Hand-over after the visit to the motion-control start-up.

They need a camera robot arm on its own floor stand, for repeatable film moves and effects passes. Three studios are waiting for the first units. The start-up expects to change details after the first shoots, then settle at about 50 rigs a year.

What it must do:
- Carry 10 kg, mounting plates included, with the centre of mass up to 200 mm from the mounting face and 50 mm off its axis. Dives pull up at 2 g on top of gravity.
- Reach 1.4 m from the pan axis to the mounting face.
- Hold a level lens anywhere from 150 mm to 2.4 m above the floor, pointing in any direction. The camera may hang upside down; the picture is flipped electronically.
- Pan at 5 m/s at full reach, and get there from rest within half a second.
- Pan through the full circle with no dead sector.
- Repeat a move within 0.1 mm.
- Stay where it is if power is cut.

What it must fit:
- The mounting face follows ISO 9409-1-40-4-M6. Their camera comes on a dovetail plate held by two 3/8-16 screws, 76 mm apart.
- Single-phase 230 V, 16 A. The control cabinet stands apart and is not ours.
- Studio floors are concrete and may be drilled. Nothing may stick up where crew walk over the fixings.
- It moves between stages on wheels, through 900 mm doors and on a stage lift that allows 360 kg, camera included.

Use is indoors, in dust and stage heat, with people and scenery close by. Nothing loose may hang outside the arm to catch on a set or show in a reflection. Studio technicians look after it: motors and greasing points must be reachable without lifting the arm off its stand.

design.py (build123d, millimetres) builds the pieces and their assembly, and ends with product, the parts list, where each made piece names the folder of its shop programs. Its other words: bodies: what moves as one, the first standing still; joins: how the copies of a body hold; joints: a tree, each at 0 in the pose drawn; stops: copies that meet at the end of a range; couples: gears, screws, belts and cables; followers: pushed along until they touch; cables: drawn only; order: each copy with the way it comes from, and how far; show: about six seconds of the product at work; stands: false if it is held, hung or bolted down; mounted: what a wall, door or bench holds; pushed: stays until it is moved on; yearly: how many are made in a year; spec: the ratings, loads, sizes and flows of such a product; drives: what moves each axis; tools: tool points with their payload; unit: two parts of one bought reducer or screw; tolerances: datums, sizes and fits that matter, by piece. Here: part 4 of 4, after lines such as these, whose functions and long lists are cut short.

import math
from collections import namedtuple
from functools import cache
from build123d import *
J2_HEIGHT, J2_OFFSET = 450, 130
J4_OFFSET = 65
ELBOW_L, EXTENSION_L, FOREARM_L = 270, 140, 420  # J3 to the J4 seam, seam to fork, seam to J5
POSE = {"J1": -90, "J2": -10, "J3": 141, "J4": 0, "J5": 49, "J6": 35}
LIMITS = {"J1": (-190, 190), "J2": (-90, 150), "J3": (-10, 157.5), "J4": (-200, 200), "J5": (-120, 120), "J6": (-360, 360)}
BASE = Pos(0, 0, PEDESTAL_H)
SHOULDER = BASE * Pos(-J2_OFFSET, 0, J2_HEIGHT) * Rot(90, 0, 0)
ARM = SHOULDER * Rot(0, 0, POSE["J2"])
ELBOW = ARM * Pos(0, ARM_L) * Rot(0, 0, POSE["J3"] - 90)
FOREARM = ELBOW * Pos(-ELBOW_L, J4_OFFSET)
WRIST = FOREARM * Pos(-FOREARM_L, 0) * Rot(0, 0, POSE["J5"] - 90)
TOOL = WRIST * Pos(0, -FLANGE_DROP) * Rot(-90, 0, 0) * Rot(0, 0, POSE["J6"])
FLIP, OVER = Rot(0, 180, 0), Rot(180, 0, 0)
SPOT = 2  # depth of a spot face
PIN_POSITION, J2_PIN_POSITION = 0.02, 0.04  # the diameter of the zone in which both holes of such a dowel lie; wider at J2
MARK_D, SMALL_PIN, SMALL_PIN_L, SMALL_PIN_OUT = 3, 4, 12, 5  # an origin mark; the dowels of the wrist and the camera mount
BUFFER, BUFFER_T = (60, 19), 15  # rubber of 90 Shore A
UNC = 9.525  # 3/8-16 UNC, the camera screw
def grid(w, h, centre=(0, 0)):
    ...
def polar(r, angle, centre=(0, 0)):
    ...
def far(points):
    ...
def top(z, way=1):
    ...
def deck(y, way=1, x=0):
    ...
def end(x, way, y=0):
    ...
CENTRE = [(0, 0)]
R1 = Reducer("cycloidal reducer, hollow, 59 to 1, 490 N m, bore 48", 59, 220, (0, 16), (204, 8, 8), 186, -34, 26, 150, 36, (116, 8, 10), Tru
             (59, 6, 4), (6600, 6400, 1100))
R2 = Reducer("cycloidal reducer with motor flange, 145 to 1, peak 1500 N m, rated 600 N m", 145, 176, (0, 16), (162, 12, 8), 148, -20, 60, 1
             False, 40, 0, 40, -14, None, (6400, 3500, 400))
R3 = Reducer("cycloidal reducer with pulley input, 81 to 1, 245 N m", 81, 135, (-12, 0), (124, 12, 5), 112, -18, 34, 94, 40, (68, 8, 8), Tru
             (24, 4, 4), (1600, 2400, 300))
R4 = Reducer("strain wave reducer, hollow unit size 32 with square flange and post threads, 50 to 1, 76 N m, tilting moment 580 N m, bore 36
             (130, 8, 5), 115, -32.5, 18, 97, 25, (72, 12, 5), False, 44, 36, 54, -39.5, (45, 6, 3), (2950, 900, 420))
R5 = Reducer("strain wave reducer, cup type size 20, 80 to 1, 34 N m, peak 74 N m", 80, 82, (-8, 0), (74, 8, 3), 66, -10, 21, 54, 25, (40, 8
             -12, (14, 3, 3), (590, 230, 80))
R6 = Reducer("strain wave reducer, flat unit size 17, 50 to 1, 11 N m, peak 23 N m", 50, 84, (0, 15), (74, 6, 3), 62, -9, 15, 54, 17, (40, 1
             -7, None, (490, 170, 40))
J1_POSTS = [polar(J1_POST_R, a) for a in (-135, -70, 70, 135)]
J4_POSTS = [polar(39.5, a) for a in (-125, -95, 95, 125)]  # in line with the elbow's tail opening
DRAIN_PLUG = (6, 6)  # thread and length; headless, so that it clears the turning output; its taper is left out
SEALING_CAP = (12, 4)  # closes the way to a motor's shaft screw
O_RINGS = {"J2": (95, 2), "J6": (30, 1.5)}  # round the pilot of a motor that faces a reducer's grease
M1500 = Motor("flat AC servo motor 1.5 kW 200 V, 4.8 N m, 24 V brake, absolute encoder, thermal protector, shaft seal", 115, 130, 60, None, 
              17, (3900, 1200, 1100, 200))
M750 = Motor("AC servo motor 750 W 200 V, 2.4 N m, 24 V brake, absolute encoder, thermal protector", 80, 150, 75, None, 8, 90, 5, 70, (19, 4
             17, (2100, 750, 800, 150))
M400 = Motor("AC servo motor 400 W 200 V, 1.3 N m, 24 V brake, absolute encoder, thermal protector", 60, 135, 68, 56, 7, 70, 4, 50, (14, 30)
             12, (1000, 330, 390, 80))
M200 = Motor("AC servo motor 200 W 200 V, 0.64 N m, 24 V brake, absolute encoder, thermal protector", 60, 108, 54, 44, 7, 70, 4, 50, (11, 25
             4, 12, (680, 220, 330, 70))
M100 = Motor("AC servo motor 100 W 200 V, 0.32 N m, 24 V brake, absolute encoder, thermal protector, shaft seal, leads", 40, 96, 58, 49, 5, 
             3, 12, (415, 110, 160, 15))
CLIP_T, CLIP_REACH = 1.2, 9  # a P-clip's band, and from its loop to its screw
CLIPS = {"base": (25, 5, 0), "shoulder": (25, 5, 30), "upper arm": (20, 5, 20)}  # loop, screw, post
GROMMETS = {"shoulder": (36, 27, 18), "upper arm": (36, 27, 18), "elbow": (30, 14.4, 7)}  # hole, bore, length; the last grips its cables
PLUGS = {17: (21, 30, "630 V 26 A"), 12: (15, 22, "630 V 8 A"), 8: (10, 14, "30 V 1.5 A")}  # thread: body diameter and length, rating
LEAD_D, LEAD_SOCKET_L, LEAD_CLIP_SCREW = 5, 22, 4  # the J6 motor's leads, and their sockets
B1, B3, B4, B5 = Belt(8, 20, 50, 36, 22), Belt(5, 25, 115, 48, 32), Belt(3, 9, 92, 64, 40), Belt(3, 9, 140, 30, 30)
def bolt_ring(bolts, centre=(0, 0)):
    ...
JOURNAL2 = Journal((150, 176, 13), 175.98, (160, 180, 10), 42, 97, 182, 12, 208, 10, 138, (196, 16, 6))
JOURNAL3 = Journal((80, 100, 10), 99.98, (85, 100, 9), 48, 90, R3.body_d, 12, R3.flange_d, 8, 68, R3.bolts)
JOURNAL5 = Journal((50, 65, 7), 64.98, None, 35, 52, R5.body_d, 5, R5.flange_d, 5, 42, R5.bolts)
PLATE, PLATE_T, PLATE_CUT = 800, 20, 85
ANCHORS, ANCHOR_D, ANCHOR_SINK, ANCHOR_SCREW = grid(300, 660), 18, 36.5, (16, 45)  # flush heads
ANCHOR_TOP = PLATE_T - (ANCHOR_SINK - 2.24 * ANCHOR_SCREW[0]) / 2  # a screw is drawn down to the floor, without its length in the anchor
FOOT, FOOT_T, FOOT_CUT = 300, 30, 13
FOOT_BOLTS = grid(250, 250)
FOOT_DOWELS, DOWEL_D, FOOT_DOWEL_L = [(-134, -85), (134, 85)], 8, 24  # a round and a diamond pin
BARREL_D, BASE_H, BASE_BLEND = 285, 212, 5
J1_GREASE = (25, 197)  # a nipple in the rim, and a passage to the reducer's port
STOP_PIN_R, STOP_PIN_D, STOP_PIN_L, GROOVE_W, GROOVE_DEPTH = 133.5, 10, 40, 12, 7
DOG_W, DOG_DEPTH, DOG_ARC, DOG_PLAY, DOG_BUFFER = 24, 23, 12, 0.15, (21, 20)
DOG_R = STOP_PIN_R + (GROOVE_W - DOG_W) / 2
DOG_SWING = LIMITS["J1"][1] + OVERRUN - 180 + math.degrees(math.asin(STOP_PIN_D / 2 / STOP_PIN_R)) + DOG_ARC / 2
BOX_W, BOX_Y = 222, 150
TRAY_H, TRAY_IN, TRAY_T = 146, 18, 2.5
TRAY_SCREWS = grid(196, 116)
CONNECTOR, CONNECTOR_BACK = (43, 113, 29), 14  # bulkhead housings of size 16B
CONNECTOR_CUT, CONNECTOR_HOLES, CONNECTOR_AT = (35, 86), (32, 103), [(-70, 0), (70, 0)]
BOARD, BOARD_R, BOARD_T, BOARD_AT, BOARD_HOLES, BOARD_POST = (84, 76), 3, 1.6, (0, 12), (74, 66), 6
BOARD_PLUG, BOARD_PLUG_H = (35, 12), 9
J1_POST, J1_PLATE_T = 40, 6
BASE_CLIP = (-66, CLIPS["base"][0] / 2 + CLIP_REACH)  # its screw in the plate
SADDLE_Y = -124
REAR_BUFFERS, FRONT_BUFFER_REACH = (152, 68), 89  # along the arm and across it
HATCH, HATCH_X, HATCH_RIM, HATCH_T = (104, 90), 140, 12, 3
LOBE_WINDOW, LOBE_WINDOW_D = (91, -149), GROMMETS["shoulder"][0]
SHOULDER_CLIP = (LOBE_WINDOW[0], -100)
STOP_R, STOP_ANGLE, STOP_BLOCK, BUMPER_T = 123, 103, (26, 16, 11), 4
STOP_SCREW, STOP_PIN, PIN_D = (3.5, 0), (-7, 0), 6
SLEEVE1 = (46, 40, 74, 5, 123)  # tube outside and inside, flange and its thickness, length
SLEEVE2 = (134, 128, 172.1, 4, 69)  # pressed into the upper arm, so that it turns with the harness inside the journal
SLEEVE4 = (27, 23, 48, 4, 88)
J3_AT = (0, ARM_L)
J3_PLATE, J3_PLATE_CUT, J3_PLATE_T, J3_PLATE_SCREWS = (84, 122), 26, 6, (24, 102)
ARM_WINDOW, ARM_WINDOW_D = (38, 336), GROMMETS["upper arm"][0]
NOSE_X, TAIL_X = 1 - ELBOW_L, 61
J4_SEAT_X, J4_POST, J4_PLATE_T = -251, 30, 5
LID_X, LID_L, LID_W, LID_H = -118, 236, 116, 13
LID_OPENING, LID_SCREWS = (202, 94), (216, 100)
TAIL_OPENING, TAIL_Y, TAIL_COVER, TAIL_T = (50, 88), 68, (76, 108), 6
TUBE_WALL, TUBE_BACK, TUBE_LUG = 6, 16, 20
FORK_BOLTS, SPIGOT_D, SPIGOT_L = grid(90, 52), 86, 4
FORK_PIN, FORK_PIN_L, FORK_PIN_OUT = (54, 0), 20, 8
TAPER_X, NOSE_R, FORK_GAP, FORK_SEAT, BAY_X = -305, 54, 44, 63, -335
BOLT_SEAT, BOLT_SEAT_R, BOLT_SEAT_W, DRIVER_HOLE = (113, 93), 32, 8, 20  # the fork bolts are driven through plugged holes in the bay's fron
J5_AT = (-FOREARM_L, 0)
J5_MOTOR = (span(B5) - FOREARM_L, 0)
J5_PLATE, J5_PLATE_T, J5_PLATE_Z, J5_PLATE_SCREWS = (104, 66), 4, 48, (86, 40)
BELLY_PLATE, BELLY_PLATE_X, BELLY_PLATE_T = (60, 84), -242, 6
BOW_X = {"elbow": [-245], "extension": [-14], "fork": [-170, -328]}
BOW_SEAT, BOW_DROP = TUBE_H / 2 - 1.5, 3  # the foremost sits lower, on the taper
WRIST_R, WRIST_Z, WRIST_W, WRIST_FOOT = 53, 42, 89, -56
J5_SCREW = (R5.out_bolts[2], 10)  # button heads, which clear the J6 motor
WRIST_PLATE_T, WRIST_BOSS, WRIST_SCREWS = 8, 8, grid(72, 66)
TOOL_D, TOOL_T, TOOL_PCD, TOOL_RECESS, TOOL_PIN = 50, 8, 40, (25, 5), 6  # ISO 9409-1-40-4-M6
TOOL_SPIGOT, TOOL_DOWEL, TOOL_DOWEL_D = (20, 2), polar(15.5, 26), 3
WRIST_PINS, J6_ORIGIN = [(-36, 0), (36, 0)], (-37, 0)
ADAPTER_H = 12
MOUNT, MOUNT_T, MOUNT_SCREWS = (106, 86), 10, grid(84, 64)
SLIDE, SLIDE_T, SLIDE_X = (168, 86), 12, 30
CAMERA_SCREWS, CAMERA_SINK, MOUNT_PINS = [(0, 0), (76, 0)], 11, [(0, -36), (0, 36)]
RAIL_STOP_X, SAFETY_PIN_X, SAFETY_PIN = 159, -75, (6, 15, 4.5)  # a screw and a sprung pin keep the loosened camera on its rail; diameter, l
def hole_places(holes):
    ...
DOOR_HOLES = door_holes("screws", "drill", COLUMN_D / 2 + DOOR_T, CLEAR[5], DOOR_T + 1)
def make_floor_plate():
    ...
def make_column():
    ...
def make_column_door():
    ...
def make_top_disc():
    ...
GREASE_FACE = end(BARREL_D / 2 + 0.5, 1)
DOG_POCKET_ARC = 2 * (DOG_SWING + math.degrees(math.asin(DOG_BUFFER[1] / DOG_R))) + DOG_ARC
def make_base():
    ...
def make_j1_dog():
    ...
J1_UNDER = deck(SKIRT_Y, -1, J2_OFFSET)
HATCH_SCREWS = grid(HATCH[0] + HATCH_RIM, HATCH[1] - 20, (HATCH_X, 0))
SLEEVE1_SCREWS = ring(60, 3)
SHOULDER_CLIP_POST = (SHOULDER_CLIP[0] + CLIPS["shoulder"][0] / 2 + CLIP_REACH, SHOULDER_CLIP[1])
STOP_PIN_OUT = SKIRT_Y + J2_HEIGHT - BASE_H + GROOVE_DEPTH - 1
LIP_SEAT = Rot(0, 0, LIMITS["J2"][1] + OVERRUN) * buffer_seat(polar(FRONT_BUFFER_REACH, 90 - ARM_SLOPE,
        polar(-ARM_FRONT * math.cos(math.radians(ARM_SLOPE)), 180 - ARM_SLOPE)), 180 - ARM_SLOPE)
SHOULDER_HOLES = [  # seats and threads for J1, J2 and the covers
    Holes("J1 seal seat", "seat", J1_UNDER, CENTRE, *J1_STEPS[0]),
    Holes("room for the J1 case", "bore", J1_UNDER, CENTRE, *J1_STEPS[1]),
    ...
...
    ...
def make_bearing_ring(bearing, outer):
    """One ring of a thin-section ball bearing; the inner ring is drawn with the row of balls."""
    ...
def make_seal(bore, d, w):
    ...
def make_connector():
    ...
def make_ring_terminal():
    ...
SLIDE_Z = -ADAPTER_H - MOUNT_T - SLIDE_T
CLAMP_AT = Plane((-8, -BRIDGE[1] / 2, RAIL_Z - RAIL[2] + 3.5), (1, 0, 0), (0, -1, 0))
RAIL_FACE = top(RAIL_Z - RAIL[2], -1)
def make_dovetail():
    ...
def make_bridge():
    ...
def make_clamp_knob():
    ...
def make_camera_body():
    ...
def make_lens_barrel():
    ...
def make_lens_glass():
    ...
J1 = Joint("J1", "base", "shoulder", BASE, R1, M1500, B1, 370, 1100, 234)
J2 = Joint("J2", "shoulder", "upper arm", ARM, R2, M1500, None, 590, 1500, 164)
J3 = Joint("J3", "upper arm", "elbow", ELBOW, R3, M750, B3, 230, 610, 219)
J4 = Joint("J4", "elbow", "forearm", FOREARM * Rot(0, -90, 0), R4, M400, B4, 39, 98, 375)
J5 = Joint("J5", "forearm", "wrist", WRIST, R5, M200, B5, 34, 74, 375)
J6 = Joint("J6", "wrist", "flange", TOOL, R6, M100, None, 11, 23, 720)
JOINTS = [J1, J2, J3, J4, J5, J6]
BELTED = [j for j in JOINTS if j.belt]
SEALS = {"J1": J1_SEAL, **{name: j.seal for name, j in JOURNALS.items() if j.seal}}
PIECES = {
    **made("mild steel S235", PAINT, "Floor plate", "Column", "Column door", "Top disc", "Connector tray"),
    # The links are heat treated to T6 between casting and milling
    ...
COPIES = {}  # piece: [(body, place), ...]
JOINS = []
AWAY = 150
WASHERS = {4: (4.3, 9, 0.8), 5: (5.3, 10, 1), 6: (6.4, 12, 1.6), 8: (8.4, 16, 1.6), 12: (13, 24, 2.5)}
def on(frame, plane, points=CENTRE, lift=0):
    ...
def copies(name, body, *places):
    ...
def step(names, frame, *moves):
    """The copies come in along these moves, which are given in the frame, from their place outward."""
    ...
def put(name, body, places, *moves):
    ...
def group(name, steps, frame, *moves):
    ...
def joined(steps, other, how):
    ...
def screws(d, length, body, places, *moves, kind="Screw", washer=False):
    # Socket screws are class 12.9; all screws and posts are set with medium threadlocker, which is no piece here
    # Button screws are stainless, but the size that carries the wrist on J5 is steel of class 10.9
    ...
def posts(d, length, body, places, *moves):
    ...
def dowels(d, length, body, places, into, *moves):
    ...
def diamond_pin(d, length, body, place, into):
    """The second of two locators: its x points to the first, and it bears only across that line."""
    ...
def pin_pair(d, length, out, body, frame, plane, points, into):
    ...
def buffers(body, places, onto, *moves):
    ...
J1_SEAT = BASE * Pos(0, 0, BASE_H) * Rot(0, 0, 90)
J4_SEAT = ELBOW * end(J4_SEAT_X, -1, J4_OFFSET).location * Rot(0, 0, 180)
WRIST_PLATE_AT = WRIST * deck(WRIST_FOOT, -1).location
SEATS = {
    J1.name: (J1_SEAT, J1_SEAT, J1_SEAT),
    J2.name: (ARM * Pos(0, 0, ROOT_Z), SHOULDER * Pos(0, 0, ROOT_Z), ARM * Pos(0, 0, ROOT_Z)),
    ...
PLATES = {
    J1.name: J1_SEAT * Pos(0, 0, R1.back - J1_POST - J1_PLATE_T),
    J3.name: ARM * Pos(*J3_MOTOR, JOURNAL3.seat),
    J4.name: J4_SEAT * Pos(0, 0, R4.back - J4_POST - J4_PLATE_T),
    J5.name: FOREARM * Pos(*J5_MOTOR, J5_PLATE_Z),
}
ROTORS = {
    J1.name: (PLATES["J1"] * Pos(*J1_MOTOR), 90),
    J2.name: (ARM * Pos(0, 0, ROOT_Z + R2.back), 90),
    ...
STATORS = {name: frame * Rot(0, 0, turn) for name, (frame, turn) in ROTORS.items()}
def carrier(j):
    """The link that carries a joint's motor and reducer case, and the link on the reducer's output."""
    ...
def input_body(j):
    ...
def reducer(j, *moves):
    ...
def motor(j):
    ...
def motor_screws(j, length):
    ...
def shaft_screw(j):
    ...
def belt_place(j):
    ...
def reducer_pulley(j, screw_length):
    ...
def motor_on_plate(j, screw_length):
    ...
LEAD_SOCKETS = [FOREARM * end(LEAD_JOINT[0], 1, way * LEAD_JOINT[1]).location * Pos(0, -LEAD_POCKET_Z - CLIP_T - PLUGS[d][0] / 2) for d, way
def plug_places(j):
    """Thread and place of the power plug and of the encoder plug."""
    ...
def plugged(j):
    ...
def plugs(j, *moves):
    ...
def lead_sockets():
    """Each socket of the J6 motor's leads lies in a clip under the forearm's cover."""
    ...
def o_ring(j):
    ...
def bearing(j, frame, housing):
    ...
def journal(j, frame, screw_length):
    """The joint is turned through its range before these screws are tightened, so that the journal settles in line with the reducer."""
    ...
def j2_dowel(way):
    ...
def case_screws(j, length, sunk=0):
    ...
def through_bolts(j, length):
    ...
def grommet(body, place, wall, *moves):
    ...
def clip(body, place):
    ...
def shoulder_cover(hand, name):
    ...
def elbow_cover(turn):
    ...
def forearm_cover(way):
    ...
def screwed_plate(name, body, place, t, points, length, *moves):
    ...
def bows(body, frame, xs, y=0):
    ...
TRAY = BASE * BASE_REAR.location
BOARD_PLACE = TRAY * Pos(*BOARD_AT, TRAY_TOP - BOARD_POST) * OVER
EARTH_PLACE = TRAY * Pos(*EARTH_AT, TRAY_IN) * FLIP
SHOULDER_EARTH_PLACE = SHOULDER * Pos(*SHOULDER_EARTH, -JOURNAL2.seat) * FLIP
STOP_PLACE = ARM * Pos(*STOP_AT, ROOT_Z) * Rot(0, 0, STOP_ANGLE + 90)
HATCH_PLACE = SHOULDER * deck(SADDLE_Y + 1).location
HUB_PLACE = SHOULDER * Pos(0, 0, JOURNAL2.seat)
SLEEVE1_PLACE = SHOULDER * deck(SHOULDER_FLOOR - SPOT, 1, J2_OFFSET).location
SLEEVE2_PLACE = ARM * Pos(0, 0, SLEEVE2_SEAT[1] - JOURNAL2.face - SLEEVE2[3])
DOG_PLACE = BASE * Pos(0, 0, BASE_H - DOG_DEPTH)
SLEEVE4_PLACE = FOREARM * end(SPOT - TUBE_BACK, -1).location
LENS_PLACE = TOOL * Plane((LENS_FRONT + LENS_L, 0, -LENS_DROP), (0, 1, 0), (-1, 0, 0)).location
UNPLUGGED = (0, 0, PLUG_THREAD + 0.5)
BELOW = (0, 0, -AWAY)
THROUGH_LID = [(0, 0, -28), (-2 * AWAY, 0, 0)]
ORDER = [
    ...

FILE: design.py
    # Base, J1 and shoulder, built on the bench
    *group("turret", [
        *put("Base", "base", BASE),
        *put("J1 grease nipple", "base", on(BASE, GREASE_FACE, [J1_GREASE])),
        *joined(put("Dog buffer", "base", [DOG_PLACE * Rot(0, 0, way * DOG_POCKET_ARC / 2) * Pos(-way * DOG_BUFFER[1] / 2, -DOG_R) * Rot(0, 0, 90)
                                           for way in (1, -1)]), "Base-1", "glue"),
        *put("J1 dog", "J1 dog", DOG_PLACE * Rot(0, 0, 180) * Pos(0, DOG_R)),
        *reducer(J1),
        *case_screws(J1, 35),
        *group("shoulder", [
            *put("Shoulder", "shoulder", SHOULDER),
            *joined(put("J1 seal", "shoulder", SHOULDER * J1_UNDER.location * Pos(0, 0, -1) * OVER, BELOW), "Shoulder-1", "press"),
            *dowels(STOP_PIN_D, STOP_PIN_L, "shoulder", on(SHOULDER, J1_UNDER, [(STOP_PIN_R, 0)], STOP_PIN_OUT - STOP_PIN_L), "Shoulder-1"),
        ], BASE),
        *through_bolts(J1, 75),
        *reducer_pulley(J1, 12),
        *posts(6, J1_POST, "base", on(J1_SEAT, top(R1.back, -1), J1_POSTS)),
        *put("J1 belt", "base", belt_place(J1), (0, 0, -2 * AWAY)),
        *group("J1 motor", motor_on_plate(J1, 16), J1_SEAT, (0, 0, -2 * AWAY)),
        *screws(6, 20, "base", on(PLATES["J1"], top(0, -1), J1_POSTS), washer=True),
        *clip("base", PLATES["J1"] * Pos(*BASE_CLIP) * OVER * Rot(0, 0, 90)),
        *put("J1 sleeve", "shoulder", SLEEVE1_PLACE, (0, 0, 2 * AWAY)),
        *screws(4, 12, "shoulder", on(SLEEVE1_PLACE, top(SLEEVE1[3]), SLEEVE1_SCREWS)),
        *put("Shoulder hatch", "shoulder", HATCH_PLACE),
        *screws(4, 12, "shoulder", on(HATCH_PLACE, top(HATCH_T), HATCH_SCREWS), kind="Countersunk screw"),
        *buffers("shoulder", on(SHOULDER, deck(SADDLE_Y), [(REAR_BUFFERS[0], way * REAR_BUFFERS[1]) for way in (1, -1)]), "Shoulder-1"),
        *buffers("shoulder", [SHOULDER * LIP_SEAT * Pos(way * (BUFFER[0] / 2 + 2), 0) for way in (1, -1)], "Shoulder-1"),
    ], BASE),
    *[row for x, y in FOOT_BOLTS for row in screws(12, 50, "base", on(BASE, top(FOOT_T - SPOT), [(x, y)]), (0, 0, 60), (x, y, 0), washer=True)],
    *plugs(J1, (0, 0, AWAY), (0, 2 * AWAY, 0)),
    *put("Column door", "base", Pos(0, 0, PLATE_T), (0, AWAY, 0)),
    *[row for h in DOOR_HOLES for row in screws(5, 10, "base", on(Pos(0, 0, PLATE_T), h.plane, h.points), kind="Button screw")],
    *group("connector panel", [
        *put("Connector tray", "base", TRAY),
        *joined(put("Clinch standoff", "base", on(TRAY, top(TRAY_TOP, -1), far(BOARD_SCREWS)), BELOW), "Connector tray-1", "press"),
        *joined(put("Clinch nut", "base", on(TRAY, top(TRAY_IN, -1), CONNECTOR_SCREWS)), "Connector tray-1", "press"),
        *joined(put("Earth stud", "base", EARTH_PLACE * Pos(0, 0, -TRAY_T), BELOW), "Connector tray-1", "press"),
        *put("Power connector", "base", TRAY * Pos(*CONNECTOR_AT[0], TRAY_TOP)),
        *put("Signal connector", "base", TRAY * Pos(*CONNECTOR_AT[1], TRAY_TOP)),
        *screws(4, 10, "base", on(TRAY, top(TRAY_TOP + 4), CONNECTOR_SCREWS)),
        *put("Battery board", "base", BOARD_PLACE),
        *screws(3, 6, "base", on(BOARD_PLACE, top(BOARD_T), grid(*BOARD_HOLES))),
        *put("Earth terminal", "base", EARTH_PLACE),
        *put("Earth nut", "base", EARTH_PLACE * Pos(0, 0, 1)),
        *joined(put("Tray gasket", "base", TRAY * Pos(0, 0, TRAY_IN) * OVER), "Connector tray-1", "glue"),
    ], TRAY),
    *screws(4, 12, "base", on(TRAY, top(TRAY_TOP), TRAY_SCREWS)),
    # J2 and upper arm
    *group("upper arm", [
        *put("Upper arm", "upper arm", ARM),
        *dowels(PIN_D, 20, "upper arm", [STOP_PLACE * Pos(*STOP_PIN, -10)], "Upper arm-1"),
        *put("Stop block", "upper arm", STOP_PLACE),
        *screws(6, 16, "upper arm", on(STOP_PLACE, top(STOP_BLOCK[2] - STOP_SINK), [STOP_SCREW])),
        *[row for way in (1, -1) for row in joined(put("Bumper", "upper arm",
                STOP_PLACE * Pos(0, 0, STOP_BLOCK[2] / 2 + 0.5) * end(way * STOP_BLOCK[0] / 2, way).location, (0, 0, 2), (0, way * AWAY, 0)),
                "Stop block-1", "glue")],
        *[row for seat in CROTCH_SEATS for row in buffers("upper arm", ARM * seat, "Upper arm-1")],
    ], ARM, (0, 2 * AWAY, 0)),
    *group("J2 drive", reducer(J2) + o_ring(J2) + motor(J2) + motor_screws(J2, 20) + shaft_screw(J2)
           + joined(put("Sealing cap", "shoulder", SEATS["J2"][1] * Pos(0, 0, R2.out_z)), "J2 reducer output-1", "press"), ARM, (0, 0, 2 * AWAY)),
    *case_screws(J2, 30),
    *j2_dowel(1),
    *put("J2 hub", "shoulder", HUB_PLACE),
    *screws(6, 20, "shoulder", on(HUB_PLACE, top(JOURNAL2.flange_t), bolt_ring(JOURNAL2.bolts))),
    *screws(10, 30, "shoulder", on(HUB_PLACE, top(HUB_H), bolt_ring(R2.out_bolts))),
    *joined(put("J2 sleeve", "upper arm", SLEEVE2_PLACE, BELOW), "Upper arm-1", "press"),
    *bearing(J2, ARM, "Upper arm-1"),
    *j2_dowel(-1),
    *journal(J2, SHOULDER, 20),
    *plugs(J2),
    # J3 and elbow, with the J4 drive in it
    *group("elbow", [
        *put("Elbow", "elbow", ELBOW),
        *bearing(J3, ELBOW, "Elbow-1"),
        *group("J4 reducer", reducer(J4) + reducer_pulley(J4, 10) + posts(4, J4_POST, "elbow", on(J4_SEAT, top(R4.back, -1), J4_POSTS)), J4_SEAT),
        *case_screws(J4, 20),
        *put("J4 belt", "elbow", belt_place(J4), *THROUGH_LID),
        *group("J4 motor", motor_on_plate(J4, 12) + grommet("elbow", PLATES["J4"] * OVER, "J4 motor plate-1"), J4_SEAT, *THROUGH_LID),
        *screws(4, 12, "elbow", on(PLATES["J4"], top(0, -1), J4_POSTS), (0, 0, 2 * AWAY), washer=True),
        *plugs(J4),
    ], ARM, (0, 3 * AWAY, 0)),
    *reducer(J3, BELOW),
    *case_screws(J3, 25),
    *through_bolts(J3, 65),
    *journal(J3, ARM * Pos(*J3_AT), 20),
    *group("J3 motor", motor_on_plate(J3, 14), ARM, (0, 0, 2 * AWAY)),
    *screws(5, 16, "upper arm", on(PLATES["J3"], top(J3_PLATE_T), grid(*J3_PLATE_SCREWS)), washer=True),
    *put("J3 belt", "upper arm", belt_place(J3), BELOW),
    *reducer_pulley(J3, 12),
    *plugs(J3),
    # Forearm
    *put("Extension", "forearm", FOREARM, (-AWAY, 0, 0)),
    *screws(R4.out_bolts[2], 16, "forearm", on(SLEEVE4_PLACE, top(0), bolt_ring(R4.out_bolts))),
    *put("J4 sleeve", "forearm", SLEEVE4_PLACE, (0, 0, 2 * AWAY)),
    *screws(3, 10, "forearm", on(SLEEVE4_PLACE, top(SLEEVE4[3]), SLEEVE4_SCREWS)),
    *diamond_pin(PIN_D, FORK_PIN_L, "forearm", on(FOREARM, end(-EXTENSION_L, -1), [FORK_PIN], FORK_PIN_OUT - FORK_PIN_L)[0], "Extension-1"),
    *put("Fork", "forearm", FOREARM, (-AWAY, 0, 0)),
    *screws(8, 35, "forearm", on(FOREARM, end(BOLT_FACE.origin.X, -1), FORK_BOLTS), (0, 0, 3 * AWAY), washer=True),
    *joined(put("Blind plug", "forearm", on(FOREARM, end(BAY_X, -1), FORK_BOLTS)), "Fork-1", "press"),
    # J5 and wrist
    *group("wrist", put("Wrist", "wrist", WRIST) + bearing(J5, WRIST, "Wrist-1")
           + pin_pair(SMALL_PIN, SMALL_PIN_L, SMALL_PIN_OUT, "wrist", WRIST, deck(WRIST_FOOT, -1), WRIST_PINS, "Wrist-1"), FOREARM, (-AWAY, 0, 0)),
    *reducer(J5, BELOW),
    *case_screws(J5, 16),
    *screws(*J5_SCREW, "wrist", on(WRIST, top(J5_SEAT, -1), bolt_ring(R5.out_bolts)), kind="Button screw"),
    *journal(J5, FOREARM * Pos(*J5_AT), 12),
    *group("J5 motor", motor_on_plate(J5, 12), FOREARM, (0, 0, 2 * AWAY)),
    *screws(4, 12, "forearm", on(PLATES["J5"], top(J5_PLATE_T), grid(*J5_PLATE_SCREWS)), washer=True),
    *put("J5 belt", "forearm", belt_place(J5), BELOW),
    *reducer_pulley(J5, 10),
    *plugs(J5, UNPLUGGED, (0, AWAY, 0)),
    # J6 and flange
    *group("J6 drive", put("Wrist plate", "wrist", WRIST_PLATE_AT) + o_ring(J6) + motor(J6) + motor_screws(J6, 10), WRIST_PLATE_AT),
    *screws(5, 16, "wrist", on(WRIST_PLATE_AT, top(WRIST_PLATE_T), WRIST_SCREWS)),
    *reducer(J6),
    *case_screws(J6, 16, sunk=4),
    *shaft_screw(J6),
    *lead_sockets(),
    *plugs(J6, UNPLUGGED, (0, -AWAY, 0)),
    *dowels(TOOL_DOWEL_D, 10, "flange", on(SEATS["J6"][1], top(R6.out_z), far([TOOL_DOWEL]), -5), "J6 reducer output-1"),
    *put("Tool flange", "flange", TOOL, BELOW),
    *joined(put("Sealing cap", "flange", TOOL * Pos(0, 0, TOOL_RECESS[1] + 0.5) * OVER), "Tool flange-1", "press"),
    *screws(4, 10, "flange", on(TOOL, top(TOOL_SINK, -1), far(TOOL_SCREWS))),
    # Grommets, earth lead, cable clips and covers
    *grommet("shoulder", SHOULDER * Pos(*LOBE_WINDOW, -JOURNAL2.seat) * OVER, "Shoulder-1"),
    *grommet("upper arm", ARM * Pos(*ARM_WINDOW, -JOURNAL3.seat) * OVER, "Upper arm-1"),
    *screwed_plate("Earth terminal", "shoulder", SHOULDER_EARTH_PLACE, 1, CENTRE, 10),
    *clip("shoulder", SHOULDER * Pos(*SHOULDER_CLIP_POST, -JOURNAL2.seat) * FLIP),
    *clip("upper arm", ARM * EAR * Pos(*EAR_CLIP_POST, -JOURNAL3.seat) * OVER),
    *shoulder_cover(1, "Shoulder cover left"),
    *shoulder_cover(-1, "Shoulder cover right"),
    *elbow_cover(Pos()),
    *elbow_cover(FLIP),
    *forearm_cover(1),
    *forearm_cover(-1),

    *screwed_plate("Elbow lid", "elbow", ELBOW * deck(LID_SEAT, 1, LID_X).location, LID_HEAD_Z, grid(*LID_SCREWS), 12),
    *screwed_plate("Tail cover", "elbow", ELBOW * end(TAIL_X, 1, TAIL_Y).location, TAIL_T, TAIL_SCREWS, 16),
    *screwed_plate("Belly plate", "forearm", FOREARM * deck(-BOW_SEAT, -1, BELLY_PLATE_X).location, BELLY_PLATE_T, BELLY_SCREWS, 12, (0, 0, 60)),
    *bows("elbow", ELBOW, BOW_X["elbow"], J4_OFFSET),
    *bows("forearm", FOREARM, BOW_X["extension"] + BOW_X["fork"]),
    # Camera mount and camera
    *group("adapter", put("Camera adapter", "flange", TOOL) + dowels(TOOL_PIN, 24, "flange", on(TOOL, top(-ADAPTER_H - 6), TOOL_PIN_AT), "Camera adapter-1"),
           TOOL, BELOW),
    *put("Mount plate", "flange", TOOL * Pos(0, 0, SLIDE_Z + SLIDE_T), BELOW),
    *screws(6, 22, "flange", on(TOOL, top(SLIDE_Z + SLIDE_T + MOUNT_SINK, -1), TOOL_BOLTS)),
    *pin_pair(SMALL_PIN, SMALL_PIN_L, SMALL_PIN_OUT, "flange", TOOL, top(SLIDE_Z + SLIDE_T, -1), MOUNT_PINS, "Mount plate-1"),
    *put("Camera plate", "flange", TOOL * Pos(0, 0, SLIDE_Z), BELOW),
    *screws(6, 14, "flange", on(TOOL, top(SLIDE_Z + SLIDE_SINK, -1), MOUNT_SCREWS)),
    *step(copies("Dovetail", "flange", TOOL) + copies("Safety pin", "flange", *on(TOOL, RAIL_FACE, [(SAFETY_PIN_X, 0)], SAFETY_PIN[2] - SAFETY_PIN[1])),
          TOOL, BELOW),
    *put("Camera screw", "flange", on(TOOL, RAIL_FACE, CAMERA_SCREWS, -CAMERA_SINK)),
    step([copies(name, "flange", place)[0] for name, place in (("Bridge plate", TOOL), ("Camera body", TOOL), ("Lens barrel", LENS_PLACE),
          ("Lens glass", LENS_PLACE))], TOOL, (-2 * AWAY, 0, 0))[0] | {"aside": {"Safety pin-1": list(TOOL.z_axis.direction * SAFETY_PIN[2])}},
    *put("Clamp knob", "flange", TOOL * CLAMP_AT.location),
]

# ---------------------------------------------------------------- Harness
# Each cable is loose, fine-stranded ETFE cores in a greased braid, without a jacket: its cores slide on each other as it twists.
BEND = 3.3  # radius, in cable diameters
BATTERY_LEAD_D = EARTH_LEAD_D = 3
SHEATHS = ("orange rubber", "green rubber")  # power, encoder
# Each motor's power and encoder cable: diameter and place in the bundle. Those that go farthest lie in the middle.
SLOTS = {
    "J2": [(8, 7.8, 4), (5, 9.6, -2.2)],
    "J3": [(7, -7.7, -3.6), (5, -9.5, 2.1)],
    "J4": [(5, -5.2, 4.5), (5, 5.2, -4.5)],
    "J5": [(5, 0, 4.5), (5, 0, -4.5)],
    "J6": [(5, -2.6, 0), (5, 2.6, 0)],
}
BUNDLE_ROLL = 21  # so that the bundle lies flat round the J2 motor
EARTH_SLOT = (0, 10.8)  # at the rim, where the clips grip it
LOOP_Y, PIN_Z, PIN_PITCH = -108, -30, 8
SERVICE_W, SERVICE_DROP = 124, 80  # a loop hangs behind each connector, so that the tray comes clear, wired, for a change of cells
LOOP_Z = BASE_H + R1.back - J1_POST - J1_PLATE_T - CLIP_T - CLIPS["base"][0] / 2
HANG, HANG_Y = (-100, -220), -28  # J1's loop hangs in the column: 1.2 m from clip to clip, so 160 degrees a metre
COIL_R, COIL_X, COIL_STEP = 42, -58, 4  # J4 winds and unwinds two turns in the extension
SPIRAL = 32  # J5 winds and unwinds a turn of the J6 motor's leads under the forearm's cover


def corner(body, frame, *at):
    return body, (frame * Pos(*at)).position


def clip_z(body, seat):
    return -seat - CLIPS[body][2] - CLIP_T - CLIPS[body][0] / 2


SHOULDER_RUN, EAR_RUN, FORK_RUN = clip_z("shoulder", JOURNAL2.seat), clip_z("upper arm", JOURNAL3.seat), -FORK_SEAT - LEAD_D - 1
ANNULUS_Y = (0.82 * M1500.frame + SLEEVE2[1]) / 4  # between the J2 motor's brake and the sleeve
# The trunk, stretch by stretch; each motor's cables leave it after their own.
STRETCHES = {
    "J2": [
        corner("base", BASE, 0, LOOP_Y, LOOP_Z),
        corner("base", BASE, 0, HANG_Y, LOOP_Z),
        corner("base", BASE, HANG[0], HANG_Y, HANG[1]),
        corner("base", BASE, 0, 0, HANG[1]),  # up through the J1 sleeve
        corner("shoulder", SHOULDER, J2_OFFSET, LOBE_WINDOW[1], 0),
        corner("shoulder", SHOULDER, *LOBE_WINDOW, -45),
        corner("shoulder", SHOULDER, *LOBE_WINDOW, SHOULDER_RUN),
        corner("shoulder", SHOULDER, SHOULDER_CLIP[0], -62, SHOULDER_RUN),
    ],
    "J3": [
        corner("shoulder", SHOULDER, 0, 0, SHOULDER_RUN),  # a free loop from the J2 axis into the sleeve
        corner("upper arm", ARM, 0, ANNULUS_Y, SHOULDER_RUN),
        corner("upper arm", ARM, 0, ANNULUS_Y, -22),
        corner("upper arm", ARM, *ARM_WINDOW, -45),
        corner("upper arm", ARM, *ARM_WINDOW, EAR_RUN),
    ],
    "J4": [
        corner("upper arm", ARM * EAR, ARM_CLIP[0], -175, EAR_RUN),
        corner("upper arm", ARM * EAR, ARM_CLIP[0], -60, EAR_RUN),
        corner("upper arm", ARM * EAR, 0, 0, EAR_RUN),  # along the J3 axis
        corner("elbow", ELBOW, 0, 0, 0),
    ],
    "J5": [
        corner("elbow", ELBOW, -56, J4_OFFSET, 0),  # through the J4 sleeve
        corner("forearm", FOREARM, -30, 0, 0),
        *[corner("forearm", FOREARM, COIL_X - k * COIL_STEP, *polar(COIL_R, 60 * k)) for k in range(13)],
        corner("forearm", FOREARM, -146, 0, 0),
    ],
    "J6": [
        corner("forearm", FOREARM, -180, 0, 0),
        corner("forearm", FOREARM, -215, 0, FORK_RUN),
        corner("forearm", FOREARM, J5_MOTOR[0], 0, FORK_RUN),
    ],
}
TRUNK = [at for stretch in STRETCHES.values() for at in stretch]
# For each motor, the corners before its power plug and before its encoder plug, from the plug's tip, in the plug's frame.
BRANCHES = {
    "J1": [[(-50, 0, 110), (0, 0, 110)], [(50, 0, 126), (0, 0, 126)]],
    "J2": [[(-62, -30, 28), (0, 0, 28)], [(-40, -10, 30), (0, 0, 30)]],
    "J3": [[(0, 0, 25)], [(0, 0, 41)]],
    "J4": [[(0, 85, 26), (0, 0, 26)]] * 2,
    "J5": [[(0, 0, 16)], [(0, 0, 24)]],
    "J6": [[(0, 0, 20)]] * 2,
}


def ways(corners):
    return [(b - a).normalized() for (_, a), (_, b) in zip(corners, corners[1:])]


def in_bundle(u, v):
    """The trunk's corners for the cable that lies at u, v in the bundle."""
    offset, runs = Vector(u, 0, v).rotate(Axis.Y, BUNDLE_ROLL), ways(TRUNK)
    corners = [(TRUNK[0][0], TRUNK[0][1] + offset)]
    for (body, at), a, b in zip(TRUNK[1:], runs, runs[1:]):
        offset -= a * (offset.dot(a + b) / a.dot(a + b))
        corners.append((body, at + offset))
        offset -= b * offset.dot(b)
    return corners


def cable(d, finish, corners):
    runs = ways(corners)
    through = [(*corners[0], runs[0])]
    for (body, at), a, b in zip(corners[1:], runs, runs[1:]):
        reach = BEND * d * math.tan(math.radians(a.get_angle(b) / 2))
        through += [(body, at - a * reach, a), (body, at + b * reach, b)]
    through.append((*corners[-1], runs[-1]))
    return {"d": d, "finish": finish, "through": [[body, list(at), list(way)] for body, at, way in through]}


def pin(connector, x, y, z=TRAY_TOP - CONNECTOR_BACK):
    return corner("base", TRAY, CONNECTOR_AT[connector][0] + x, y, z)


def service_loop(connector, n):
    """From a connector's row n, by a hanging loop, to the front of the base; the higher rows' loops lie inside the lower ones."""
    row, half = PIN_Z + PIN_PITCH * n, SERVICE_W / 2 - PIN_PITCH * n
    way = [(half, 0), (half, SERVICE_DROP), (-half, SERVICE_DROP), (-half, 0), (LOOP_Y, 0)]
    return [pin(connector, 0, row), *[pin(connector, 0, row - drop, y - BOX_Y) for y, drop in way]]


def motor_cable(j, k):
    """The power cable (k = 0) or the encoder cable (1) from its connector to the motor's plug."""
    d, u, v = SLOTS.get(j.name, SLOTS["J2"])[k]
    count = sum(len(stretch) for name, stretch in STRETCHES.items() if name <= j.name)
    size, place = plug_places(j)[k]
    tip = place * Pos(0, 0, PLUGS[size][1])
    last = [corner(plugged(j), tip, *at) for at in [*BRANCHES[j.name][k], (0, 0, 0)]]
    first = [pin(k, 0, PIN_Z), pin(k, 0, PIN_Z, last[0][1].Y - BOX_Y)] if j is J1 else service_loop(k, JOINTS.index(j))
    return cable(d, SHEATHS[k], [*first, *in_bundle(u, v)[:count], *last])


def wrist_lead(k):
    """A lead of the J6 motor, from its socket round the J5 axis and in through the journal."""
    axis, outlet = FOREARM * Pos(*J5_AT, FORK_RUN + (k - 0.5) * (LEAD_D + 1)), STATORS["J6"] * hole_places(sockets(M100)[k])[0]
    x, y, z = (axis.inverse() * outlet).position
    turn = [(SPIRAL + 6, -SPIRAL), (-SPIRAL, -SPIRAL), (-SPIRAL, SPIRAL + 6), (10, SPIRAL + 6)]
    return cable(LEAD_D, SHEATHS[k], [*[corner("forearm", LEAD_SOCKETS[k], 0, 0, -LEAD_SOCKET_L - reach) for reach in (0, 12)],
                                      *[corner("forearm", axis, *at) for at in turn], corner("wrist", axis, x, y), corner("wrist", outlet, 0, 0, 0)])


def shoulder_earth():
    """The shoulder carries no motor, and so has an earth lead of its own, which leaves the bundle behind the second clip."""
    run = in_bundle(*EARTH_SLOT)[:7]
    x, _, z = (SHOULDER_EARTH_PLACE.inverse() * Pos(run[-1][1])).position
    last = [corner("shoulder", SHOULDER_EARTH_PLACE, *at) for at in ((x, 0, z), (x, 0, 2.5), (18, 0, 2.5))]
    return cable(EARTH_LEAD_D, "yellow rubber", [*service_loop(0, len(JOINTS)), *run, *last])


CABLES = [
    *[motor_cable(j, k) for j in JOINTS for k in (0, 1)],
    *[wrist_lead(k) for k in (0, 1)],
    cable(BATTERY_LEAD_D, "red rubber", [corner("base", BOARD_PLACE, *BOARD_PLUG, BOARD_T + BOARD_PLUG_H),
                                         corner("base", BOARD_PLACE, *BOARD_PLUG, TRAY_TOP - BOARD_POST + 8), pin(1, -9, 0, -8), pin(1, -9, 0)]),
    cable(EARTH_LEAD_D, "yellow rubber", [*[corner("base", EARTH_PLACE, x, 0, z) for x, z in ((18, 2.5), (35, 2.5), (35, TRAY_IN + 8))],
                                          pin(0, 9, PIN_Z, -8), pin(0, 9, PIN_Z)]),
    shoulder_earth(),
]


def placed(name, piece):
    return [place * piece for _, place in COPIES[name]]


if __name__ == "__main__":
    assembly = Compound(children=[
        *placed("Floor plate", make_floor_plate()),  # Floor plate
        *placed("Column", make_column()),  # Column
        *placed("Top disc", make_top_disc()),  # Top disc
        *placed("Anchor screw", make_screw("ISO10642", ANCHOR_SCREW[0], ANCHOR_TOP)),  # Anchor screw
        *placed("Base", make_base()),  # Base
        *placed("J1 grease nipple", make_grease_nipple(8)),  # J1 grease nipple
        *placed("Dog buffer", make_dog_buffer()),  # Dog buffer
        *placed("J1 dog", make_j1_dog()),  # J1 dog
        *placed("J1 reducer case", make_reducer_case(R1)),  # J1 reducer case
        *placed("J1 reducer output", make_reducer_output(R1)),  # J1 reducer output
        *placed("J1 reducer input", make_reducer_input(R1)),  # J1 reducer input
        *placed("Drain plug", make_screw("ISO4026", *DRAIN_PLUG)),  # Drain plug
        *placed("Shoulder", make_shoulder()),  # Shoulder
        *placed("J1 seal", make_seal(*SEALS["J1"])),  # J1 seal
        *placed("J1 reducer pulley", make_reducer_pulley(B1, R1)),  # J1 reducer pulley
        *placed("J1 belt", make_belt(B1)),  # J1 belt
        *placed("J1 stator", make_stator(M1500)),  # J1 stator
        *placed("J1 brake", make_brake(M1500)),  # J1 brake
        *placed("J1 encoder", make_encoder(M1500)),  # J1 encoder
        *placed("J1 rotor", make_rotor(M1500)),  # J1 rotor
        *placed("J1 motor pulley", make_motor_pulley(B1, M1500)),  # J1 motor pulley
        *placed("J1 motor plate", make_j1_motor_plate()),  # J1 motor plate
        *placed("P-clip 25", make_clip(*CLIPS["base"][:2])),  # P-clip 25
        *placed("J1 sleeve", make_j1_sleeve()),  # J1 sleeve
        *placed("Shoulder hatch", make_shoulder_hatch()),  # Shoulder hatch
        *placed("Buffer", make_buffer()),  # Buffer
        *placed("Plug M17", make_plug(17)),  # Plug M17
        *placed("Plug M8", make_plug(8)),  # Plug M8
        *placed("Column door", make_column_door()),  # Column door
        *placed("Connector tray", make_connector_tray()),  # Connector tray
        *placed("Clinch standoff", make_tube(3, CLINCH_D, BOARD_POST)),  # Clinch standoff
        *placed("Clinch nut", make_clinch_nut()),  # Clinch nut
        *placed("Earth stud", make_earth_stud()),  # Earth stud
        *placed("Power connector", make_connector()),  # Power connector
        *placed("Signal connector", make_connector()),  # Signal connector
        *placed("Battery board", make_battery_board()),  # Battery board
        *placed("Earth terminal", make_ring_terminal()),  # Earth terminal
        *placed("Earth nut", make_earth_nut()),  # Earth nut
        *placed("Tray gasket", make_tray_gasket()),  # Tray gasket
        *placed("Upper arm", make_upper_arm()),  # Upper arm
        *placed("Stop block", make_stop_block()),  # Stop block
        *placed("Bumper", make_bumper()),  # Bumper
        *placed("J2 reducer case", make_reducer_case(R2)),  # J2 reducer case
        *placed("J2 reducer output", make_reducer_output(R2)),  # J2 reducer output
        *placed("J2 reducer input", make_reducer_input(R2, M1500)),  # J2 reducer input
        *placed("Grease nipple", make_grease_nipple(6)),  # Grease nipple
        *placed("J2 O-ring", make_o_ring(*O_RINGS["J2"])),  # J2 O-ring
        *placed("J2 stator", make_stator(M1500)),  # J2 stator
        *placed("J2 brake", make_brake(M1500)),  # J2 brake
        *placed("J2 encoder", make_encoder(M1500)),  # J2 encoder
        *placed("J2 rotor", make_rotor(M1500)),  # J2 rotor
        *placed("Sealing cap", make_sealing_cap(*SEALING_CAP)),  # Sealing cap
        *placed("J2 hub", make_j2_hub()),  # J2 hub
        *placed("J2 sleeve", make_j2_sleeve()),  # J2 sleeve
        *placed("J2 bearing outer ring", make_bearing_ring(JOURNAL2.bearing, True)),  # J2 bearing outer ring
        *placed("J2 bearing inner ring", make_bearing_ring(JOURNAL2.bearing, False)),  # J2 bearing inner ring
        *placed("J2 seal", make_seal(*SEALS["J2"])),  # J2 seal
        *placed("J2 journal", make_j2_journal()),  # J2 journal
        *placed("Elbow", make_elbow()),  # Elbow
        *placed("J3 bearing outer ring", make_bearing_ring(JOURNAL3.bearing, True)),  # J3 bearing outer ring
        *placed("J3 bearing inner ring", make_bearing_ring(JOURNAL3.bearing, False)),  # J3 bearing inner ring
        *placed("J3 seal", make_seal(*SEALS["J3"])),  # J3 seal
        *placed("J4 reducer case", make_reducer_case(R4)),  # J4 reducer case
        *placed("J4 reducer output", make_reducer_output(R4)),  # J4 reducer output
        *placed("J4 reducer input", make_reducer_input(R4)),  # J4 reducer input
        *placed("J4 reducer pulley", make_reducer_pulley(B4, R4)),  # J4 reducer pulley
        *placed("J4 belt", make_belt(B4)),  # J4 belt
        *placed("J4 stator", make_stator(M400)),  # J4 stator
        *placed("J4 brake", make_brake(M400)),  # J4 brake
        *placed("J4 encoder", make_encoder(M400)),  # J4 encoder
        *placed("J4 rotor", make_rotor(M400)),  # J4 rotor
        *placed("J4 motor pulley", make_motor_pulley(B4, M400)),  # J4 motor pulley
        *placed("J4 motor plate", make_j4_motor_plate()),  # J4 motor plate
        *placed("Grommet 30", make_grommet(*GROMMETS["elbow"])),  # Grommet 30
        *placed("Plug M12", make_plug(12)),  # Plug M12
        *placed("J3 reducer case", make_reducer_case(R3)),  # J3 reducer case
        *placed("J3 reducer output", make_reducer_output(R3)),  # J3 reducer output
        *placed("J3 reducer input", make_reducer_input(R3)),  # J3 reducer input
        *placed("J3 journal", make_j3_journal()),  # J3 journal
        *placed("J3 stator", make_stator(M750)),  # J3 stator
        *placed("J3 brake", make_brake(M750)),  # J3 brake
        *placed("J3 encoder", make_encoder(M750)),  # J3 encoder
        *placed("J3 rotor", make_rotor(M750)),  # J3 rotor
        *placed("J3 motor pulley", make_motor_pulley(B3, M750)),  # J3 motor pulley
        *placed("J3 motor plate", make_j3_motor_plate()),  # J3 motor plate
        *placed("J3 belt", make_belt(B3)),  # J3 belt
        *placed("J3 reducer pulley", make_reducer_pulley(B3, R3)),  # J3 reducer pulley
        *placed("Extension", make_extension()),  # Extension
        *placed("J4 sleeve", make_j4_sleeve()),  # J4 sleeve
        *placed("Fork", make_fork()),  # Fork
        *placed("Blind plug", make_blind_plug(DRIVER_HOLE, TUBE_WALL + 1)),  # Blind plug
        *placed("Wrist", make_wrist()),  # Wrist
        *placed("J5 bearing outer ring", make_bearing_ring(JOURNAL5.bearing, True)),  # J5 bearing outer ring
        *placed("J5 bearing inner ring", make_bearing_ring(JOURNAL5.bearing, False)),  # J5 bearing inner ring
        *placed("J5 reducer case", make_reducer_case(R5)),  # J5 reducer case
        *placed("J5 reducer output", make_reducer_output(R5)),  # J5 reducer output
        *placed("J5 reducer input", make_reducer_input(R5)),  # J5 reducer input
        *placed("J5 journal", make_j5_journal()),  # J5 journal
        *placed("J5 stator", make_stator(M200)),  # J5 stator
        *placed("J5 brake", make_brake(M200)),  # J5 brake
        *placed("J5 encoder", make_encoder(M200)),  # J5 encoder
        *placed("J5 rotor", make_rotor(M200)),  # J5 rotor
        *placed("J5 motor pulley", make_motor_pulley(B5, M200)),  # J5 motor pulley
        *placed("J5 motor plate", make_j5_motor_plate()),  # J5 motor plate
        *placed("J5 belt", make_belt(B5)),  # J5 belt
        *placed("J5 reducer pulley", make_reducer_pulley(B5, R5)),  # J5 reducer pulley
        *placed("Wrist plate", make_wrist_plate()),  # Wrist plate
        *placed("J6 O-ring", make_o_ring(*O_RINGS["J6"])),  # J6 O-ring
        *placed("J6 stator", make_stator(M100)),  # J6 stator
        *placed("J6 brake", make_brake(M100)),  # J6 brake
        *placed("J6 encoder", make_encoder(M100)),  # J6 encoder
        *placed("J6 rotor", make_rotor(M100)),  # J6 rotor
        *placed("J6 reducer case", make_reducer_case(R6)),  # J6 reducer case
        *placed("J6 reducer output", make_reducer_output(R6)),  # J6 reducer output
        *placed("J6 reducer input", make_reducer_input(R6, M100)),  # J6 reducer input
        *placed("P-clip 15", make_clip(PLUGS[12][0], LEAD_CLIP_SCREW)),  # P-clip 15
        *placed("Socket M12", make_lead_socket(12)),  # Socket M12
        *placed("P-clip 10", make_clip(PLUGS[8][0], LEAD_CLIP_SCREW)),  # P-clip 10
        *placed("Socket M8", make_lead_socket(8)),  # Socket M8
        *placed("Tool flange", make_tool_flange()),  # Tool flange
        *placed("Grommet 36", make_grommet(*GROMMETS["shoulder"])),  # Grommet 36
        *placed("P-clip 20", make_clip(*CLIPS["upper arm"][:2])),  # P-clip 20
        *placed("Shoulder gasket", make_shoulder_gasket()),  # Shoulder gasket
        *placed("Shoulder cover left", make_shoulder_cover_left()),  # Shoulder cover left
        *placed("Clamp pad", make_clamp_pad()),  # Clamp pad
        *placed("Shoulder cover right", make_shoulder_cover_right()),  # Shoulder cover right
        *placed("Elbow gasket", make_elbow_gasket()),  # Elbow gasket
        *placed("Elbow cover", make_elbow_cover()),  # Elbow cover
        *placed("Forearm cover", make_forearm_cover()),  # Forearm cover
        *placed("Elbow lid", make_elbow_lid()),  # Elbow lid
        *placed("Tail cover", make_tail_cover()),  # Tail cover
        *placed("Belly plate", make_belly_plate()),  # Belly plate
        *placed("Cable bow", make_cable_bow()),  # Cable bow
        *placed("Camera adapter", make_camera_adapter()),  # Camera adapter
        *placed("Mount plate", make_mount_plate()),  # Mount plate
        *placed("Camera plate", make_camera_plate()),  # Camera plate
        *placed("Dovetail", make_dovetail()),  # Dovetail
        *placed("Safety pin", make_dowel(*SAFETY_PIN[:2])),  # Safety pin
        *placed("Camera screw", make_screw("ISO4762", UNC, 19)),  # Camera screw
        *placed("Bridge plate", make_bridge()),  # Bridge plate
        *placed("Camera body", make_camera_body()),  # Camera body
        *placed("Lens barrel", make_lens_barrel()),  # Lens barrel
        *placed("Lens glass", make_lens_glass()),  # Lens glass
        *placed("Clamp knob", make_clamp_knob()),  # Clamp knob
        *placed("Button screw M4x8", make_screw("ISO7380", 4, 8)),  # Button screw M4x8
        *placed("Button screw M4x10", make_screw("ISO7380", 4, 10)),  # Button screw M4x10
        *placed("Button screw M5x8", make_screw("ISO7380", 5, 8)),  # Button screw M5x8
        *placed("Button screw M5x10", make_screw("ISO7380", 5, 10)),  # Button screw M5x10
        *placed("Countersunk screw M4x12", make_screw("ISO10642", 4, 12)),  # Countersunk screw M4x12
        *placed("Countersunk screw M4x16", make_screw("ISO10642", 4, 16)),  # Countersunk screw M4x16
        *placed("Countersunk screw M4x25", make_screw("ISO10642", 4, 25)),  # Countersunk screw M4x25
        *placed("Countersunk screw M4x30", make_screw("ISO10642", 4, 30)),  # Countersunk screw M4x30
        *placed("Diamond pin 4x12", make_diamond_pin(SMALL_PIN, SMALL_PIN_L, SMALL_PIN_OUT)),  # Diamond pin 4x12
        *placed("Diamond pin 6x20", make_diamond_pin(PIN_D, FORK_PIN_L, FORK_PIN_OUT)),  # Diamond pin 6x20
        *placed("Diamond pin 8x24", make_diamond_pin(DOWEL_D, FOOT_DOWEL_L, FOOT_DOWEL_L / 2)),  # Diamond pin 8x24
        *placed("Dowel 3x10", make_dowel(3, 10)),  # Dowel 3x10
        *placed("Dowel 4x12", make_dowel(4, 12)),  # Dowel 4x12
        *placed("Dowel 6x20", make_dowel(6, 20)),  # Dowel 6x20
        *placed("Dowel 6x24", make_dowel(6, 24)),  # Dowel 6x24
        *placed("Dowel 8x24", make_dowel(8, 24)),  # Dowel 8x24
        *placed("Dowel 10x40", make_dowel(10, 40)),  # Dowel 10x40
        *placed("Post M4x10", make_post(4, 10)),  # Post M4x10
        *placed("Post M4x30", make_post(4, 30)),  # Post M4x30
        *placed("Post M4x50", make_post(4, 50)),  # Post M4x50
        *placed("Post M4x60", make_post(4, 60)),  # Post M4x60
        *placed("Post M5x20", make_post(5, 20)),  # Post M5x20
        *placed("Post M5x30", make_post(5, 30)),  # Post M5x30
        *placed("Post M6x40", make_post(6, 40)),  # Post M6x40
        *placed("Screw M3x6", make_screw("ISO4762", 3, 6)),  # Screw M3x6
        *placed("Screw M3x10", make_screw("ISO4762", 3, 10)),  # Screw M3x10
        *placed("Screw M3x12", make_screw("ISO4762", 3, 12)),  # Screw M3x12
        *placed("Screw M3x16", make_screw("ISO4762", 3, 16)),  # Screw M3x16
        *placed("Screw M3x20", make_screw("ISO4762", 3, 20)),  # Screw M3x20
        *placed("Screw M4x10", make_screw("ISO4762", 4, 10)),  # Screw M4x10
        *placed("Screw M4x12", make_screw("ISO4762", 4, 12)),  # Screw M4x12
        *placed("Screw M4x16", make_screw("ISO4762", 4, 16)),  # Screw M4x16
        *placed("Screw M4x20", make_screw("ISO4762", 4, 20)),  # Screw M4x20
        *placed("Screw M5x14", make_screw("ISO4762", 5, 14)),  # Screw M5x14
        *placed("Screw M5x16", make_screw("ISO4762", 5, 16)),  # Screw M5x16
        *placed("Screw M5x20", make_screw("ISO4762", 5, 20)),  # Screw M5x20
        *placed("Screw M5x25", make_screw("ISO4762", 5, 25)),  # Screw M5x25
        *placed("Screw M6x14", make_screw("ISO4762", 6, 14)),  # Screw M6x14
        *placed("Screw M6x16", make_screw("ISO4762", 6, 16)),  # Screw M6x16
        *placed("Screw M6x20", make_screw("ISO4762", 6, 20)),  # Screw M6x20
        *placed("Screw M6x22", make_screw("ISO4762", 6, 22)),  # Screw M6x22
        *placed("Screw M8x30", make_screw("ISO4762", 8, 30)),  # Screw M8x30
        *placed("Screw M8x35", make_screw("ISO4762", 8, 35)),  # Screw M8x35
        *placed("Screw M8x65", make_screw("ISO4762", 8, 65)),  # Screw M8x65
        *placed("Screw M10x30", make_screw("ISO4762", 10, 30)),  # Screw M10x30
        *placed("Screw M10x75", make_screw("ISO4762", 10, 75)),  # Screw M10x75
        *placed("Screw M12x50", make_screw("ISO4762", 12, 50)),  # Screw M12x50
        *placed("Set screw M4x4", make_screw("ISO4026", 4, 4)),  # Set screw M4x4
        *placed("Washer M4", make_tube(*WASHERS[4])),  # Washer M4
        *placed("Washer M5", make_tube(*WASHERS[5])),  # Washer M5
        *placed("Washer M6", make_tube(*WASHERS[6])),  # Washer M6
        *placed("Washer M8", make_tube(*WASHERS[8])),  # Washer M8
        *placed("Washer M12", make_tube(*WASHERS[12])),  # Washer M12
    ])


def hinge(name, on, moves, frame, **more):
    return {"name": name, "type": "hinge", "on": on, "moves": moves, "at": list(frame.position), "axis": list(frame.z_axis.direction), **more}


def pose(seconds, **angles):
    return {"move": {name: angle - POSE[name] for name, angle in angles.items()}, "seconds": seconds}


def positioned(table, *names, zone=PIN_POSITION):
    """The reamed holes of these rows, with the zone that they keep."""
    return {"features": [{"at": list((place * Pos(0, 0, -h.depth / 2)).position), "d": h.d, "size": "H7", "position": zone}
                         for h in table if h.name in names for place in hole_places(h)]}


BODIES = {"base": []}
for piece_name, have in COPIES.items():
    for number, (link, _) in enumerate(have, 1):
        BODIES.setdefault(link, []).append(f"{piece_name}-{number}")

product = {
    "name": "Six-axis camera robot on a pedestal",
    "yearly": 50,
    "pieces": PIECES,
    "bodies": BODIES,
    "joins": JOINS,

    "tolerances": {
        "Shoulder": positioned(SHOULDER_HOLES, "J2 flange dowel", zone=J2_PIN_POSITION),
        "J2 hub": positioned(HUB_HOLES, "dowel", zone=J2_PIN_POSITION),
        "Wrist": positioned(WRIST_HOLES, "wrist plate pins"),
        "Wrist plate": positioned(WRIST_PLATE_HOLES, "wrist pins"),
        "Tool flange": positioned(TOOL_HOLES, "output dowel", "pin hole"),
        "Camera adapter": positioned(ADAPTER_HOLES, "pin hole"),
        "Mount plate": positioned(MOUNT_HOLES, "camera plate pins"),
        "Camera plate": positioned(SLIDE_HOLES, "mount pins"),
    },
    "joints": [  # the controller keeps these ranges, and keeps the camera off the column and the fork
        *[hinge(j.name, j.on, j.moves, j.frame, range=[limit - POSE[j.name] for limit in LIMITS[j.name]]) for j in JOINTS],
        *[hinge(f"{j.name} rotor", carrier(j)[0], f"{j.name} rotor", ROTORS[j.name][0]) for j in JOINTS],
        *[hinge(input_body(j), j.on, input_body(j), Location(SEATS[j.name][2].position, j.frame.orientation)) for j in BELTED],
        hinge("J1 dog", "base", "J1 dog", DOG_PLACE, range=[-DOG_SWING, DOG_SWING], lifts_off=True),  # it rests in its track, under the shoulder
    ],
    "stops": [{"joint": "J1 dog", "at": way * DOG_SWING, "between": ["J1 dog-1", f"Dog buffer-{k}"]} for k, way in enumerate((1, -1), 1)],
    "followers": [{"joint": "J1 dog", "between": ["J1 dog-1", f"Dowel {STOP_PIN_D}x{STOP_PIN_L}-1"], "pushed": True}],
    "couples": [
        *[{"follows": input_body(j), "drive": j.name, "ratio": j.reducer.ratio * (1 if j in (J2, J6) else -1),
           "between": [f"{j.name} reducer input-1", f"{j.name} reducer output-1"], "unit": True} for j in JOINTS],
        *[{"follows": f"{j.name} rotor", "drive": input_body(j), "between": [f"{j.name} motor pulley-1", f"{j.name} reducer pulley-1"],
           "belt": f"{j.name} belt-1"} for j in BELTED],
    ],
    "stands": False,
    "mounted": ["Floor plate-1", *[f"Anchor screw-{k + 1}" for k in range(len(ANCHORS))]],
    "drives": [{"joint": j.name, "by": [f"{j.name} stator-1", f"{j.name} rotor-1"], "rated": j.rated, "peak": j.peak, "speed": j.speed, "brake": True}
               for j in JOINTS],
    "tools": [{"on": "Tool flange-1", "at": list(TOOL.position), "payload_kg": 10}],
    # Supply: the controller stands in a cabinet of its own on 230 V mains, behind a 16 A breaker. Its six servo drives, its fused 24 V 6 A
    # brake and 5 V 2 A encoder supplies and its two-channel stop button, which cuts the drives and drops the brakes, reach the arm by two
    # connectors. Power connector, 200 V three-phase, rated and peak current, with a 24 V brake pair and earth in each orange cable:
    #   J1, J2: drives 1, 2, 8.3 and 25 A on two poles a phase, brake 0.8 A, 2.5 mm2 cores, M17 plug;
    #   J3: drive 3, 4.8 and 14 A, brake 0.4 A, 1.5 mm2 cores, M17 plug;
    #   J4, J5, J6: drives 4 to 6, 2.6 and 8 A, 1.5 and 4.5 A, 0.9 and 2.7 A, brakes 0.3 A, 1 mm2 cores, M12 plugs.
    #   The contact inserts come out of both connectors, and pass through the J1 belt when that is changed.
    # Signal connector: in each green cable 5 V 0.2 A, a data pair to its drive's encoder input, the 3.6 V backup pair, and a pair from the
    #   motor's thermal protector to its drive's over-temperature input; M8 plugs of 8 poles.
    # Battery board: 3.6 V lithium cells behind diodes and a 100 mA fuse, 0.3 mA to the six absolute encoders, by the red lead.
    # Earth: the yellow leads to the tray's stud and to the shoulder; every other link by the earth core of the motor that it carries,
    # which is as thick as a phase: 0.08 ohm at the wrist.
    "cables": CABLES,
    "order": ORDER,
    "show": [
        pose(1.6, J1=-150, J2=15, J3=95, J4=0, J5=70, J6=95),
        pose(1.4, J1=-90, J2=25, J3=40, J4=50, J5=80, J6=0),
        pose(1.8, J1=45, J2=50, J3=75, J4=-35, J5=55, J6=-80),
        pose(1.6, **POSE),
    ],
    "spec": {
        "grams": 323000,  # 315 kg of arm and base, and 8 kg of camera and mount
        "volts": 230,
        "mates": [["Tool flange-1", "PCD 40"], ["Base-1", "holes 250"]],
        "loads": [{"on": "Camera plate-1", "newtons": 300, "way": [0, 0, -1]}],  # 10 kg, pulled out of a dive at 2 g
    },
}
